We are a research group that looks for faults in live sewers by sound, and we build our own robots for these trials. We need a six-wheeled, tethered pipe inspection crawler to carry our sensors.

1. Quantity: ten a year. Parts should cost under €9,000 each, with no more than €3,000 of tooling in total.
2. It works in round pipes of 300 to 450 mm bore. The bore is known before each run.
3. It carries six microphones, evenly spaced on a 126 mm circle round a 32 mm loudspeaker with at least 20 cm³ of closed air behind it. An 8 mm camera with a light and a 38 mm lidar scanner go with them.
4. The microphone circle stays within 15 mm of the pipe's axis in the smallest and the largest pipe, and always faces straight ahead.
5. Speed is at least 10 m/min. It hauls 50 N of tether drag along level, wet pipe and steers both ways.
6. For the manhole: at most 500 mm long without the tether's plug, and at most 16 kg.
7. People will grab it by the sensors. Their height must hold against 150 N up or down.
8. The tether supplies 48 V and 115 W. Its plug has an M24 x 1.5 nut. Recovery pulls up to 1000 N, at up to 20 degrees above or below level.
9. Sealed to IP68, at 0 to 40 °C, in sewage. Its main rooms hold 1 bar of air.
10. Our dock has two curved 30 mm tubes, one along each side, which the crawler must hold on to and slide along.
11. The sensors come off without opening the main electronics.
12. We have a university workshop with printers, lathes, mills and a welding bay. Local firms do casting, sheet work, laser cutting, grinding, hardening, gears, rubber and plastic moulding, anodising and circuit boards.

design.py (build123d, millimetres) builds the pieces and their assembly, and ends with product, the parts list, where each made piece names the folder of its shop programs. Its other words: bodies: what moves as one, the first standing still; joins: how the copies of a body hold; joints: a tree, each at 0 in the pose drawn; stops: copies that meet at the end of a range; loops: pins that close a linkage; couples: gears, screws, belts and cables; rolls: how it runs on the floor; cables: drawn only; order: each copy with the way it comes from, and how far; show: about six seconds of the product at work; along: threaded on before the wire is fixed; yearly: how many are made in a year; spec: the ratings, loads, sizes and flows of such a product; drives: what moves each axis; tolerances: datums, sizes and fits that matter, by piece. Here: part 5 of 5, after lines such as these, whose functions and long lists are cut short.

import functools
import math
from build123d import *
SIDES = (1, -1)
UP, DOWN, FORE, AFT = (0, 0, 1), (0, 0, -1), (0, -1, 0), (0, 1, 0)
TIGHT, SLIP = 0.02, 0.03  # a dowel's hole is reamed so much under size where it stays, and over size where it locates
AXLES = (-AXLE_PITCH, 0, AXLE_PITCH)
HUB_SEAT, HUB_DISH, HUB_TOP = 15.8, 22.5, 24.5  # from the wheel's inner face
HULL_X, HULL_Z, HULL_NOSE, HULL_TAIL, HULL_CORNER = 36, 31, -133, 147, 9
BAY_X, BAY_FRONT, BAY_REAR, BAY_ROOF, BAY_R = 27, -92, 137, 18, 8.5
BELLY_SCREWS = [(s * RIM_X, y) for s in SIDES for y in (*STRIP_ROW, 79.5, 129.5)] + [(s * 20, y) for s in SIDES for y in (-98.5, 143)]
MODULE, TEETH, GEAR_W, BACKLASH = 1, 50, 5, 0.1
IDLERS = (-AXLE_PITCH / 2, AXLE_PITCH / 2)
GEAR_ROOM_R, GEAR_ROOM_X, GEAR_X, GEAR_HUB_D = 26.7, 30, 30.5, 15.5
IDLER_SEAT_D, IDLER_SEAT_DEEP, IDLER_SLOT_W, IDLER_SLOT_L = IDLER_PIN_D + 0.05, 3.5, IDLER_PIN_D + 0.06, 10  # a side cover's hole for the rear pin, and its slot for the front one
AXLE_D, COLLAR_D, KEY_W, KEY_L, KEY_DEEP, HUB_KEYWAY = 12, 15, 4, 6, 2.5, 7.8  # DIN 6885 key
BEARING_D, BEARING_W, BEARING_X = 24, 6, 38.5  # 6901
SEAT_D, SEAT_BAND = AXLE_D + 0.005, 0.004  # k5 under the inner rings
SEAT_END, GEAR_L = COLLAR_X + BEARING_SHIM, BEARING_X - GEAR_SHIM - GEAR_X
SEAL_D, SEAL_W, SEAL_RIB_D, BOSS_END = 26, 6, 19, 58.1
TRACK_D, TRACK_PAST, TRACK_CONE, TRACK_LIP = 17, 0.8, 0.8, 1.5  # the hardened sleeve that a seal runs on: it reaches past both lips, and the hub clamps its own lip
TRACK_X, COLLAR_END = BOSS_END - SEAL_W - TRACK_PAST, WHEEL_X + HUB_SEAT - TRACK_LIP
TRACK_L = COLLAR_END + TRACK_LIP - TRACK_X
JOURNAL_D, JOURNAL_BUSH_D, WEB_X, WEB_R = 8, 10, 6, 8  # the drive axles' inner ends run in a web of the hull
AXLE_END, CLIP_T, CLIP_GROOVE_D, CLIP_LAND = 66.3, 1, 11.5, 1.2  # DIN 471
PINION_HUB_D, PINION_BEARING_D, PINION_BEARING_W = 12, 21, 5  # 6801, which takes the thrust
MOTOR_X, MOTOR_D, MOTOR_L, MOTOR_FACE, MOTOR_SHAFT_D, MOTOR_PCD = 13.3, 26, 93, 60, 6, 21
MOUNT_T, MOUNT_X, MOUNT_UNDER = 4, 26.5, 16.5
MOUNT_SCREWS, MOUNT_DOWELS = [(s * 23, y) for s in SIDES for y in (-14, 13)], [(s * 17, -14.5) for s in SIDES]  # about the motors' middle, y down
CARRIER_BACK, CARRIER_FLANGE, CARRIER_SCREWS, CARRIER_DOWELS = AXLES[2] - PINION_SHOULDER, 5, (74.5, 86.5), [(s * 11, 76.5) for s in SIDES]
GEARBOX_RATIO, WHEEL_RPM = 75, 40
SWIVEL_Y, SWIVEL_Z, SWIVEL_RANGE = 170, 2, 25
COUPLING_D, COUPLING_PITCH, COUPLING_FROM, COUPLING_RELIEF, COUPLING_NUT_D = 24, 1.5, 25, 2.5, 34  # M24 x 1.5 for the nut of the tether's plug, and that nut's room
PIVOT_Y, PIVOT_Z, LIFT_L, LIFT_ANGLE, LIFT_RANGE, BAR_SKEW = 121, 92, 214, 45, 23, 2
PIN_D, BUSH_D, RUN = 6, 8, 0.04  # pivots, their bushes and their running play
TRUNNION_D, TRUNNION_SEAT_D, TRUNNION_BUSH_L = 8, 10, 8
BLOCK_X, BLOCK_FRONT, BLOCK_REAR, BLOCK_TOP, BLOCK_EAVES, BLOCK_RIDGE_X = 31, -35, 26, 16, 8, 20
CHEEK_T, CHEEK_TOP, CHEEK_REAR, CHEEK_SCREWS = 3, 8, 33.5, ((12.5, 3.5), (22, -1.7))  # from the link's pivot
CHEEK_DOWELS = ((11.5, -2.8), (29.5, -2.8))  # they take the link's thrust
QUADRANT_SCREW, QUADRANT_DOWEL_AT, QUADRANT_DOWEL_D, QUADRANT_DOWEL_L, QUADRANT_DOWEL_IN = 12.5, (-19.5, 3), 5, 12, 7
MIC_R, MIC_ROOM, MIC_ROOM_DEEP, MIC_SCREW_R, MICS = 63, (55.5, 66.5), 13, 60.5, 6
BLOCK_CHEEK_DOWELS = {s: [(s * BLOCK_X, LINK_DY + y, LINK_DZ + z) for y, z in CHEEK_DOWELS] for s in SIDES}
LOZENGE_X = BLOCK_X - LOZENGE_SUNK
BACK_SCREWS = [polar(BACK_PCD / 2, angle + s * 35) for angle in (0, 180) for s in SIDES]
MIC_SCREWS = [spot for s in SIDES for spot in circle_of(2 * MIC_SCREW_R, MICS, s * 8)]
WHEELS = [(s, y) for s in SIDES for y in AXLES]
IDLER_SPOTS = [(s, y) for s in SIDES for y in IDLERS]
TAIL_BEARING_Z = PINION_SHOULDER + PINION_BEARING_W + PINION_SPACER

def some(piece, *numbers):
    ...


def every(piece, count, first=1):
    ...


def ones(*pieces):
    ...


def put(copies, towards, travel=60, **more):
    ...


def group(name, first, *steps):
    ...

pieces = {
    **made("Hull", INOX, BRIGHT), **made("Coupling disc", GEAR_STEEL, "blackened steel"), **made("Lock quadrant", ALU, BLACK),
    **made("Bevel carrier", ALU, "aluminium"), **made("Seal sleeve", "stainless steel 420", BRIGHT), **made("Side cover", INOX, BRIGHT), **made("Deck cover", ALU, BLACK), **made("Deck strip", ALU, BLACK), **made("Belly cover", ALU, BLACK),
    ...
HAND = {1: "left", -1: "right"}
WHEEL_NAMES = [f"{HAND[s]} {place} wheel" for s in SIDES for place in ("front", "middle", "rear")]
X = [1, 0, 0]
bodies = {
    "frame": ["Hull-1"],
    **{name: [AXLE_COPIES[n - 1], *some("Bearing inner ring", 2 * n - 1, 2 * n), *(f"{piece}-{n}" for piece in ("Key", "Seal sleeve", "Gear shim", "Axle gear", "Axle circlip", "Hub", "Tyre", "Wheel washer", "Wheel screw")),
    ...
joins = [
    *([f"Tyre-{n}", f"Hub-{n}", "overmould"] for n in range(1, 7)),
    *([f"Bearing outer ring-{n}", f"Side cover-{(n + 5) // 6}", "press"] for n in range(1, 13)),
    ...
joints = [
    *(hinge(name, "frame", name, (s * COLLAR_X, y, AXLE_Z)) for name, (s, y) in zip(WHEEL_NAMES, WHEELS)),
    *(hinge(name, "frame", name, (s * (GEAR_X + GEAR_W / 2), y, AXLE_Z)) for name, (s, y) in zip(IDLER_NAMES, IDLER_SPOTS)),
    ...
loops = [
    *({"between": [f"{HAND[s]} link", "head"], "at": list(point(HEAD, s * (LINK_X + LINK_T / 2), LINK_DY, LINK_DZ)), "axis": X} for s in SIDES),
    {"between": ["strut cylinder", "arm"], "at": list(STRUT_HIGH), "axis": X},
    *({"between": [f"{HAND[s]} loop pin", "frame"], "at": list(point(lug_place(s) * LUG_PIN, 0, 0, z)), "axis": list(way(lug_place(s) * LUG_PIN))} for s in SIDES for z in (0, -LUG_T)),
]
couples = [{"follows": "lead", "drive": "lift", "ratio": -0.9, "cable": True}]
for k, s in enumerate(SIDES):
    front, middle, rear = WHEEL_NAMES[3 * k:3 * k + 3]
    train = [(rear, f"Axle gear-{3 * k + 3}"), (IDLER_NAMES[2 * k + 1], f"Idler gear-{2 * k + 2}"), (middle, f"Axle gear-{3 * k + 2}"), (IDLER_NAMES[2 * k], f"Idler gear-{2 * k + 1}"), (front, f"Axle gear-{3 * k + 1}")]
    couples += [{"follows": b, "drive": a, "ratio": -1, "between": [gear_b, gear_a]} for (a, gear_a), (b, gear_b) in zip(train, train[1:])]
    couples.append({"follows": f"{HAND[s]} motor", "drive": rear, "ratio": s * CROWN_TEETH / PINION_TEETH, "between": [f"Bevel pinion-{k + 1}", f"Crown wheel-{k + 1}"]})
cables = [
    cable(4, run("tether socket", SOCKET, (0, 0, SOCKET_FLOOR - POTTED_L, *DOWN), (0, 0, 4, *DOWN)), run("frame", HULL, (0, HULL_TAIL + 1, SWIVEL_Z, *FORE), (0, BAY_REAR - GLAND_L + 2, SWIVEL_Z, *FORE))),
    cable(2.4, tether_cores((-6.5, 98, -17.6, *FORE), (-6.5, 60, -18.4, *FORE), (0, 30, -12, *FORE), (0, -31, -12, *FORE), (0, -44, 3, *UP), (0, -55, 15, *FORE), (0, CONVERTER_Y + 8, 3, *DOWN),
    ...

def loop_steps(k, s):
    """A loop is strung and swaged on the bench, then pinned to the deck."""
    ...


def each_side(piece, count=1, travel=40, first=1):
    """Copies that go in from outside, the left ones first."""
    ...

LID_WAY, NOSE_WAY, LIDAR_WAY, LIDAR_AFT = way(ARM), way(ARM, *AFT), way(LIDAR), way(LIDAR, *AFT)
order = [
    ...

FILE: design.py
    # The arm is shut and leak tested on the bench; the penetrator hangs on its lead and comes down with it
    put(["@arm", "Hull penetrator-1"], UP, 60), put(ones("Penetrator nut"), DOWN), put(ones("Strut foot pin"), (-1, 0, 0)), *each_side("Trunnion"), put(ones("Pivot cover"), X, 20), put(every("Pivot cover screw", 2), X, 20),
    *(put(copies, (-1, 0, 0), 30) for copies in (ones("Lock collar"), ones("Lock quadrant"), every("Quadrant screw", 2), ones("Lock washer"), ones("Lock nut"))),
    {"put": some("Gland", 3), "path": [[0, -7, 0], [0, 0, -50]]}, put(ones("Tether yoke"), AFT, 20), put(every("Yoke screw", 4), AFT), put(ones("Cable bush"), AFT),
    group("socket", ones("Tether socket"), put(ones("Tether connector"), AFT, 30), put(ones("Tether sleeve"), AFT, 30), *each_side("Wave washer", 1, 10)),
    put(["@socket"], AFT, 40), *each_side("Pivot screw"),
    # The belly is still open: the tether lead's gland is tightened and all leads are plugged in before it is shut
    group("belly", ones("Belly cover"), put(ones("Supply converter", "Drive board", "Belly O-ring"), UP, 20), put(every("Converter screw", 2) + every("Drive board screw", 4), UP, 30)),
    put(["@belly"], DOWN, 40), put(every("Belly screw", len(BELLY_SCREWS)), DOWN, 20),
    group("sensor head", ones("Sensor housing"), put(ones("Small feed-through"), FORE, 30), put(some("Feed-through", 2), (-1, 0, 0), 20),
          group("camera plate", ones("Camera plate"), put(ones("Camera", "Lamp board"), FORE, 20), put(ones("Lens bezel", "Lamp window", "Loudspeaker"), FORE, 20), put(every("Speaker screw", 4), FORE, 20),
                put(every("Camera plate O-ring", 2) + ones("Chamber O-ring"), AFT, 10)),
          put(["@camera plate"], FORE, 40), put(every("Camera plate screw", 4), FORE, 40), put(every("Head spacer", 4), AFT, 40), put(ones("Interface board"), AFT, 40), put(every("Interface board screw", 4), AFT, 40),
          put(ones("Ring"), FORE, 30), put(every("Ring screw", 6), AFT), put(ones("Port block O-ring"), AFT, 10),
          group("port block", ones("Port block"), put(ones("Feed-through"), (-1, 0, 0), 10), group("port", ones("Port socket"), put(ones("Port cap"), (-1, 0, 0), 10)), put(["@port"], X, 20)),
          put(["@port block"], AFT, 20), put(every("Port block screw", 2), AFT), put(ones("Insert dowel"), FORE, 20),
          group("insert", ones("Face insert"), put(every("Microphone membrane", MICS) + ones("Insert inner O-ring", "Insert outer O-ring"), AFT, 10), put(every("Membrane O-ring", MICS), AFT, 10),
                put(ones("Microphone board"), AFT, 10), put(every("Microphone board screw", len(MIC_SCREWS)), AFT, 20)),
          put(["@insert"], FORE, 20), put(every("Insert screw", 6), FORE, 20),
          put(ones("Lidar bracket"), UP), put(every("Bracket screw", 2), AFT, 30)),
    group("head", ones("Head block"), put(ones("Lead socket"), AFT, 40), put(ones("Plug O-ring"), X, 10), put(ones("Pressure plug"), X, 20), put(some("Fill valve", 3), (-1, 0, 0), 20),
          put(some("Neck O-ring", 1), FORE, 10), put(ones("Neck"), FORE, 20), put(some("Neck O-ring", 2), FORE, 10),
          group("back cover", ones("Back cover"), put(ones("Back cover O-ring", "Neck cable bush"), FORE, 20)), put(["@back cover"], FORE, 20), put(every("Neck screw", 4), FORE),
          put(["@sensor head"], FORE, 40), put(every("Back cover screw", len(BACK_SCREWS)), AFT, 120),
          put(ones("Head cover O-ring"), UP, 10), put(ones("Head cover"), UP, 10), put(every("Head cover screw", 2), UP, 20)),
    put(["@head"], FORE, 40), *each_side("Pivot screw", first=3), {"put": ones("Lead plug"), "path": [[0, 9, 0], [0, 0, -40]]}, *each_side("Link spacer"),
    *(step for n, s in enumerate(SIDES, 1) for step in (group(f"link {n}", [f"Link-{n}"], put(some("Link bush", 2 * n - 1, 2 * n), (-1, 0, 0), 10)), put([f"@link {n}"], (s, 0, 0), 12))),
    *each_side("Thrust washer"), *each_side("Shoulder screw"), *each_side("Cheek plate"), *each_side("Cheek screw", 2), *each_side("Link pin"), put(every("Link pin clip", 2), UP, 8),
    group("lidar", ones("Lidar housing"), put(some("Gland", 2), LIDAR_AFT, 20), put(ones("Lidar"), LIDAR_WAY, 40), put(every("Lidar screw", 2), LIDAR_WAY, 40), put(ones("Lidar O-ring"), LIDAR_WAY, 30),
          put(ones("Lidar lid"), LIDAR_WAY, 30), put(ones("Lidar window"), LIDAR_WAY, 30), put(every("Lidar lid screw", 4), LIDAR_WAY, 20)),
    put(["@lidar"], AFT, 40), put(every("Lidar housing screw", 2), UP), put(ones("In-line socket", "In-line plug"), UP, 30),
    *(step for k, s in enumerate(SIDES) for step in loop_steps(k, s)), *each_side("Flange screw", 2),
    *each_side("Key", 3),
    # Each tyre is moulded on its hub
    *(step for n, (s, _) in enumerate(WHEELS, 1) for step in (group(f"wheel {n}", [f"Hub-{n}"], put([f"Tyre-{n}"], (s, 0, 0), 30)), put([f"@wheel {n}"], (s, 0, 0), 30))),
    *each_side("Wheel washer", 3), *each_side("Wheel screw", 3),
]

product = {
    "name": "Patrol six-wheeled pipe inspection crawler robot",
    "yearly": 10,
    "pieces": pieces, "bodies": bodies, "joins": joins, "joints": joints, "loops": loops, "couples": couples, "cables": cables, "order": order,
    "stops": [*({"joint": "lift", "at": at, "between": ["Arm-1", "Pivot block-1"]} for at in (0, LIFT_RANGE)),
              *({"joint": "tether swivel", "at": s * SWIVEL_RANGE, "between": ["Tether socket-1", "Tether yoke-1"]} for s in SIDES)],
    "rolls": {"along": list(FORE), "wheels": [[name, f"Tyre-{n}"] for n, name in enumerate(WHEEL_NAMES, 1)]},
    # 30 W at 6000 rpm through 75:1 and the 2:1 bevel pair; the bridges' current limit sets the peak, which is 3.1 N m at the gearbox
    "drives": [{"joint": f"{HAND[s]} rear wheel", "by": [f"Gearmotor-{n}", f"Gearmotor shaft-{n}"], "rated": 3.5, "peak": 6, "speed": WHEEL_RPM * 6, "brake": False} for n, s in enumerate(SIDES, 1)],

    "show": [{"move": {"roll": 220}, "seconds": 1.6}, {"move": {"lift": LIFT_RANGE}, "seconds": 1.2}, {"light": True, "seconds": 0.4}, {"move": {"roll": 440, "tether swivel": 15}, "seconds": 1.6},
             {"move": {"lift": 0, "tether swivel": 0}, "seconds": 1.2}],
    # The idler pins locate the side covers, by a hole and a slot, and with them the gears' centres; the bay's roof and two dowels locate the bevel pinions.
    # The hull's sides, the bearing seats' floors and the gears' lengths keep the crown wheels within the range of their shims
    "tolerances": {
        "Hull": {"general": "ISO 2768-mK",
                 "features": [*({"at": [s * (BAY_X + GEAR_ROOM_X) / 2, y, 0], "size": "H7", "position": 0.05} for s, y in IDLER_SPOTS), {"at": [0, AXLES[2], 0], "size": "H7", "position": 0.05},
                              *({"at": [x, y, BAY_ROOF + 3], "position": 0.03} for x, y in CARRIER_DOWELS), {"at": [MOTOR_X + 6, CARRIER_SCREWS[0], BAY_ROOF], "place": 0.03},
                              *({"at": [s * HULL_X, HULL_TAIL - 10, 0], "place": 0.03} for s in SIDES)]},
        "Bevel carrier": {"general": "ISO 2768-mK", "datums": [[MOTOR_X + 6, -BAY_ROOF, MOUNT_T + 4]],
                          "features": [*({"at": [s * MOTOR_X, 0, CARRIER_BACK - MOTOR_FACE - 2], "size": "H7", "position": 0.04, "ra": 0.8} for s in SIDES),
                                       *({"at": [s * MOTOR_X, 0, AXLES[2] - MOTOR_FACE - TAIL_BEARING_Z - 2], "size": "H7", "position": 0.04, "ra": 0.8} for s in SIDES),
                                       *({"at": [s * MOTOR_X, (PINION_BEARING_D - 1) / 2, CARRIER_BACK - MOTOR_FACE - PINION_BEARING_W], "place": 0.03} for s in SIDES),
                                       *({"at": [x, 2 - BAY_ROOF, y - MOTOR_FACE], "size": "H7", "position": 0.025} for x, y in CARRIER_DOWELS),
                                       *({"at": [x, y, MOUNT_T + 3], "position": 0.05} for x, y in MOUNT_DOWELS)]},
        "Motor mount": {"general": "ISO 2768-mK", "features": [{"at": [x, y, MOUNT_T / 2], "size": "H7", "position": 0.04} for x, y in (*MOUNT_DOWELS, (MOTOR_X, 0), (-MOTOR_X, 0))]},
        "Side cover": {"general": "ISO 2768-mK", "datums": [[HULL_Z - 4, 0, 0]],
                       "features": [{"at": [0, IDLERS[1], 2], "size": "H8", "position": 0.04}, *({"at": [s * IDLER_SLOT_W / 2, IDLERS[0], 2], "place": 0.02} for s in SIDES),
                                    *({"at": [0, y, BEARING_X + BEARING_W - HULL_X], "size": "H7", "position": 0.04, "ra": 0.8} for y in AXLES),
                                    *({"at": [0, y, BOSS_END - SEAL_W / 2 - HULL_X], "size": "H8", "ra": 1.6} for y in AXLES),
                                    *({"at": [(SEAL_RIB_D + BEARING_D) / 4, y, SEAT_END - HULL_X], "place": 0.03} for y in AXLES)]},
        "Pivot block": {"general": "ISO 2768-mK", "features": [{"at": [x - 3 * s, y, z], "position": 0.025} for s in SIDES for x, y, z in (*BLOCK_CHEEK_DOWELS[s], *[(-BLOCK_X, *QUADRANT_DOWEL_AT)] * (s < 0))]},
        "Lock quadrant": {"general": "ISO 2768-mK", "features": [{"at": [-LOZENGE_X - 1.5, TRUNNION_SEAT_D / 2 - RUN / 2, 0], "size": "h7", "position": 0.025},
                                                                 {"at": [-BLOCK_X - 3, *QUADRANT_DOWEL_AT], "size": "H7", "position": 0.025}]},
        "Cheek plate": {"general": "ISO 2768-mK", "features": [{"at": [y, z, CHEEK_T / 2], "size": "H7", "position": 0.04} for y, z in CHEEK_DOWELS]},
        **{name: {"general": "ISO 2768-mK",
                  "features": [{"at": [0, SEAT_D / 2, BEARING_X + BEARING_W], "size": [-SEAT_BAND, SEAT_BAND], "ra": 0.4}, {"at": [0, COLLAR_D / 2, TRACK_X + TRACK_L / 2], "size": [0, 0.011], "ra": 0.8},
                               *({"at": [0, AXLE_D / 2 - 0.01, z], "size": "h7"} for z in (GEAR_X + GEAR_W / 2, AXLE_END - KEY_L / 2)), *journal]}
           for name, journal in (("Axle", []), ("Drive axle", [{"at": [0, (JOURNAL_D - RUN) / 2, WEB_X / 2], "size": "h6", "ra": 0.4}]))},
        "Axle gear": {"general": "ISO 2768-mK", "datums": [[0, GEAR_HUB_D, 0]],
                      "features": [{"at": [0, 0, GEAR_L / 2], "size": "H7"}, {"at": [0, (AXLE_D + GEAR_HUB_D) / 4, GEAR_L], "place": 0.03}]},
        "Hub": {"general": "ISO 2768-mK", "features": [{"at": [0, 0, (HUB_SEAT + HUB_DISH) / 2], "size": "H7"}]},
        "Seal sleeve": {"general": "ISO 2768-mK", "features": [{"at": [TRACK_D / 2, 0, TRACK_L / 2], "size": "h9", "ra": 0.4}, {"at": [(COLLAR_D - TIGHT) / 2, 0, TRACK_L / 2], "size": "H6", "ra": 0.8}]}},
    "spec": {"grams": 12000, "volts": 48, "watts": 115, "ip": 68, "use": "outdoor, wet", "celsius": [0, 40], "mates": [["Tether socket-1", f"M{COUPLING_D}x{COUPLING_PITCH}"]],
             "loads": [{"on": "Tether socket-1", "newtons": 1000, "way": list(AFT)}, {"in": "Hull-1", "bar": 1}, {"in": "Arm-1", "bar": 1}, {"in": "Sensor housing-1", "bar": 1}]},
}
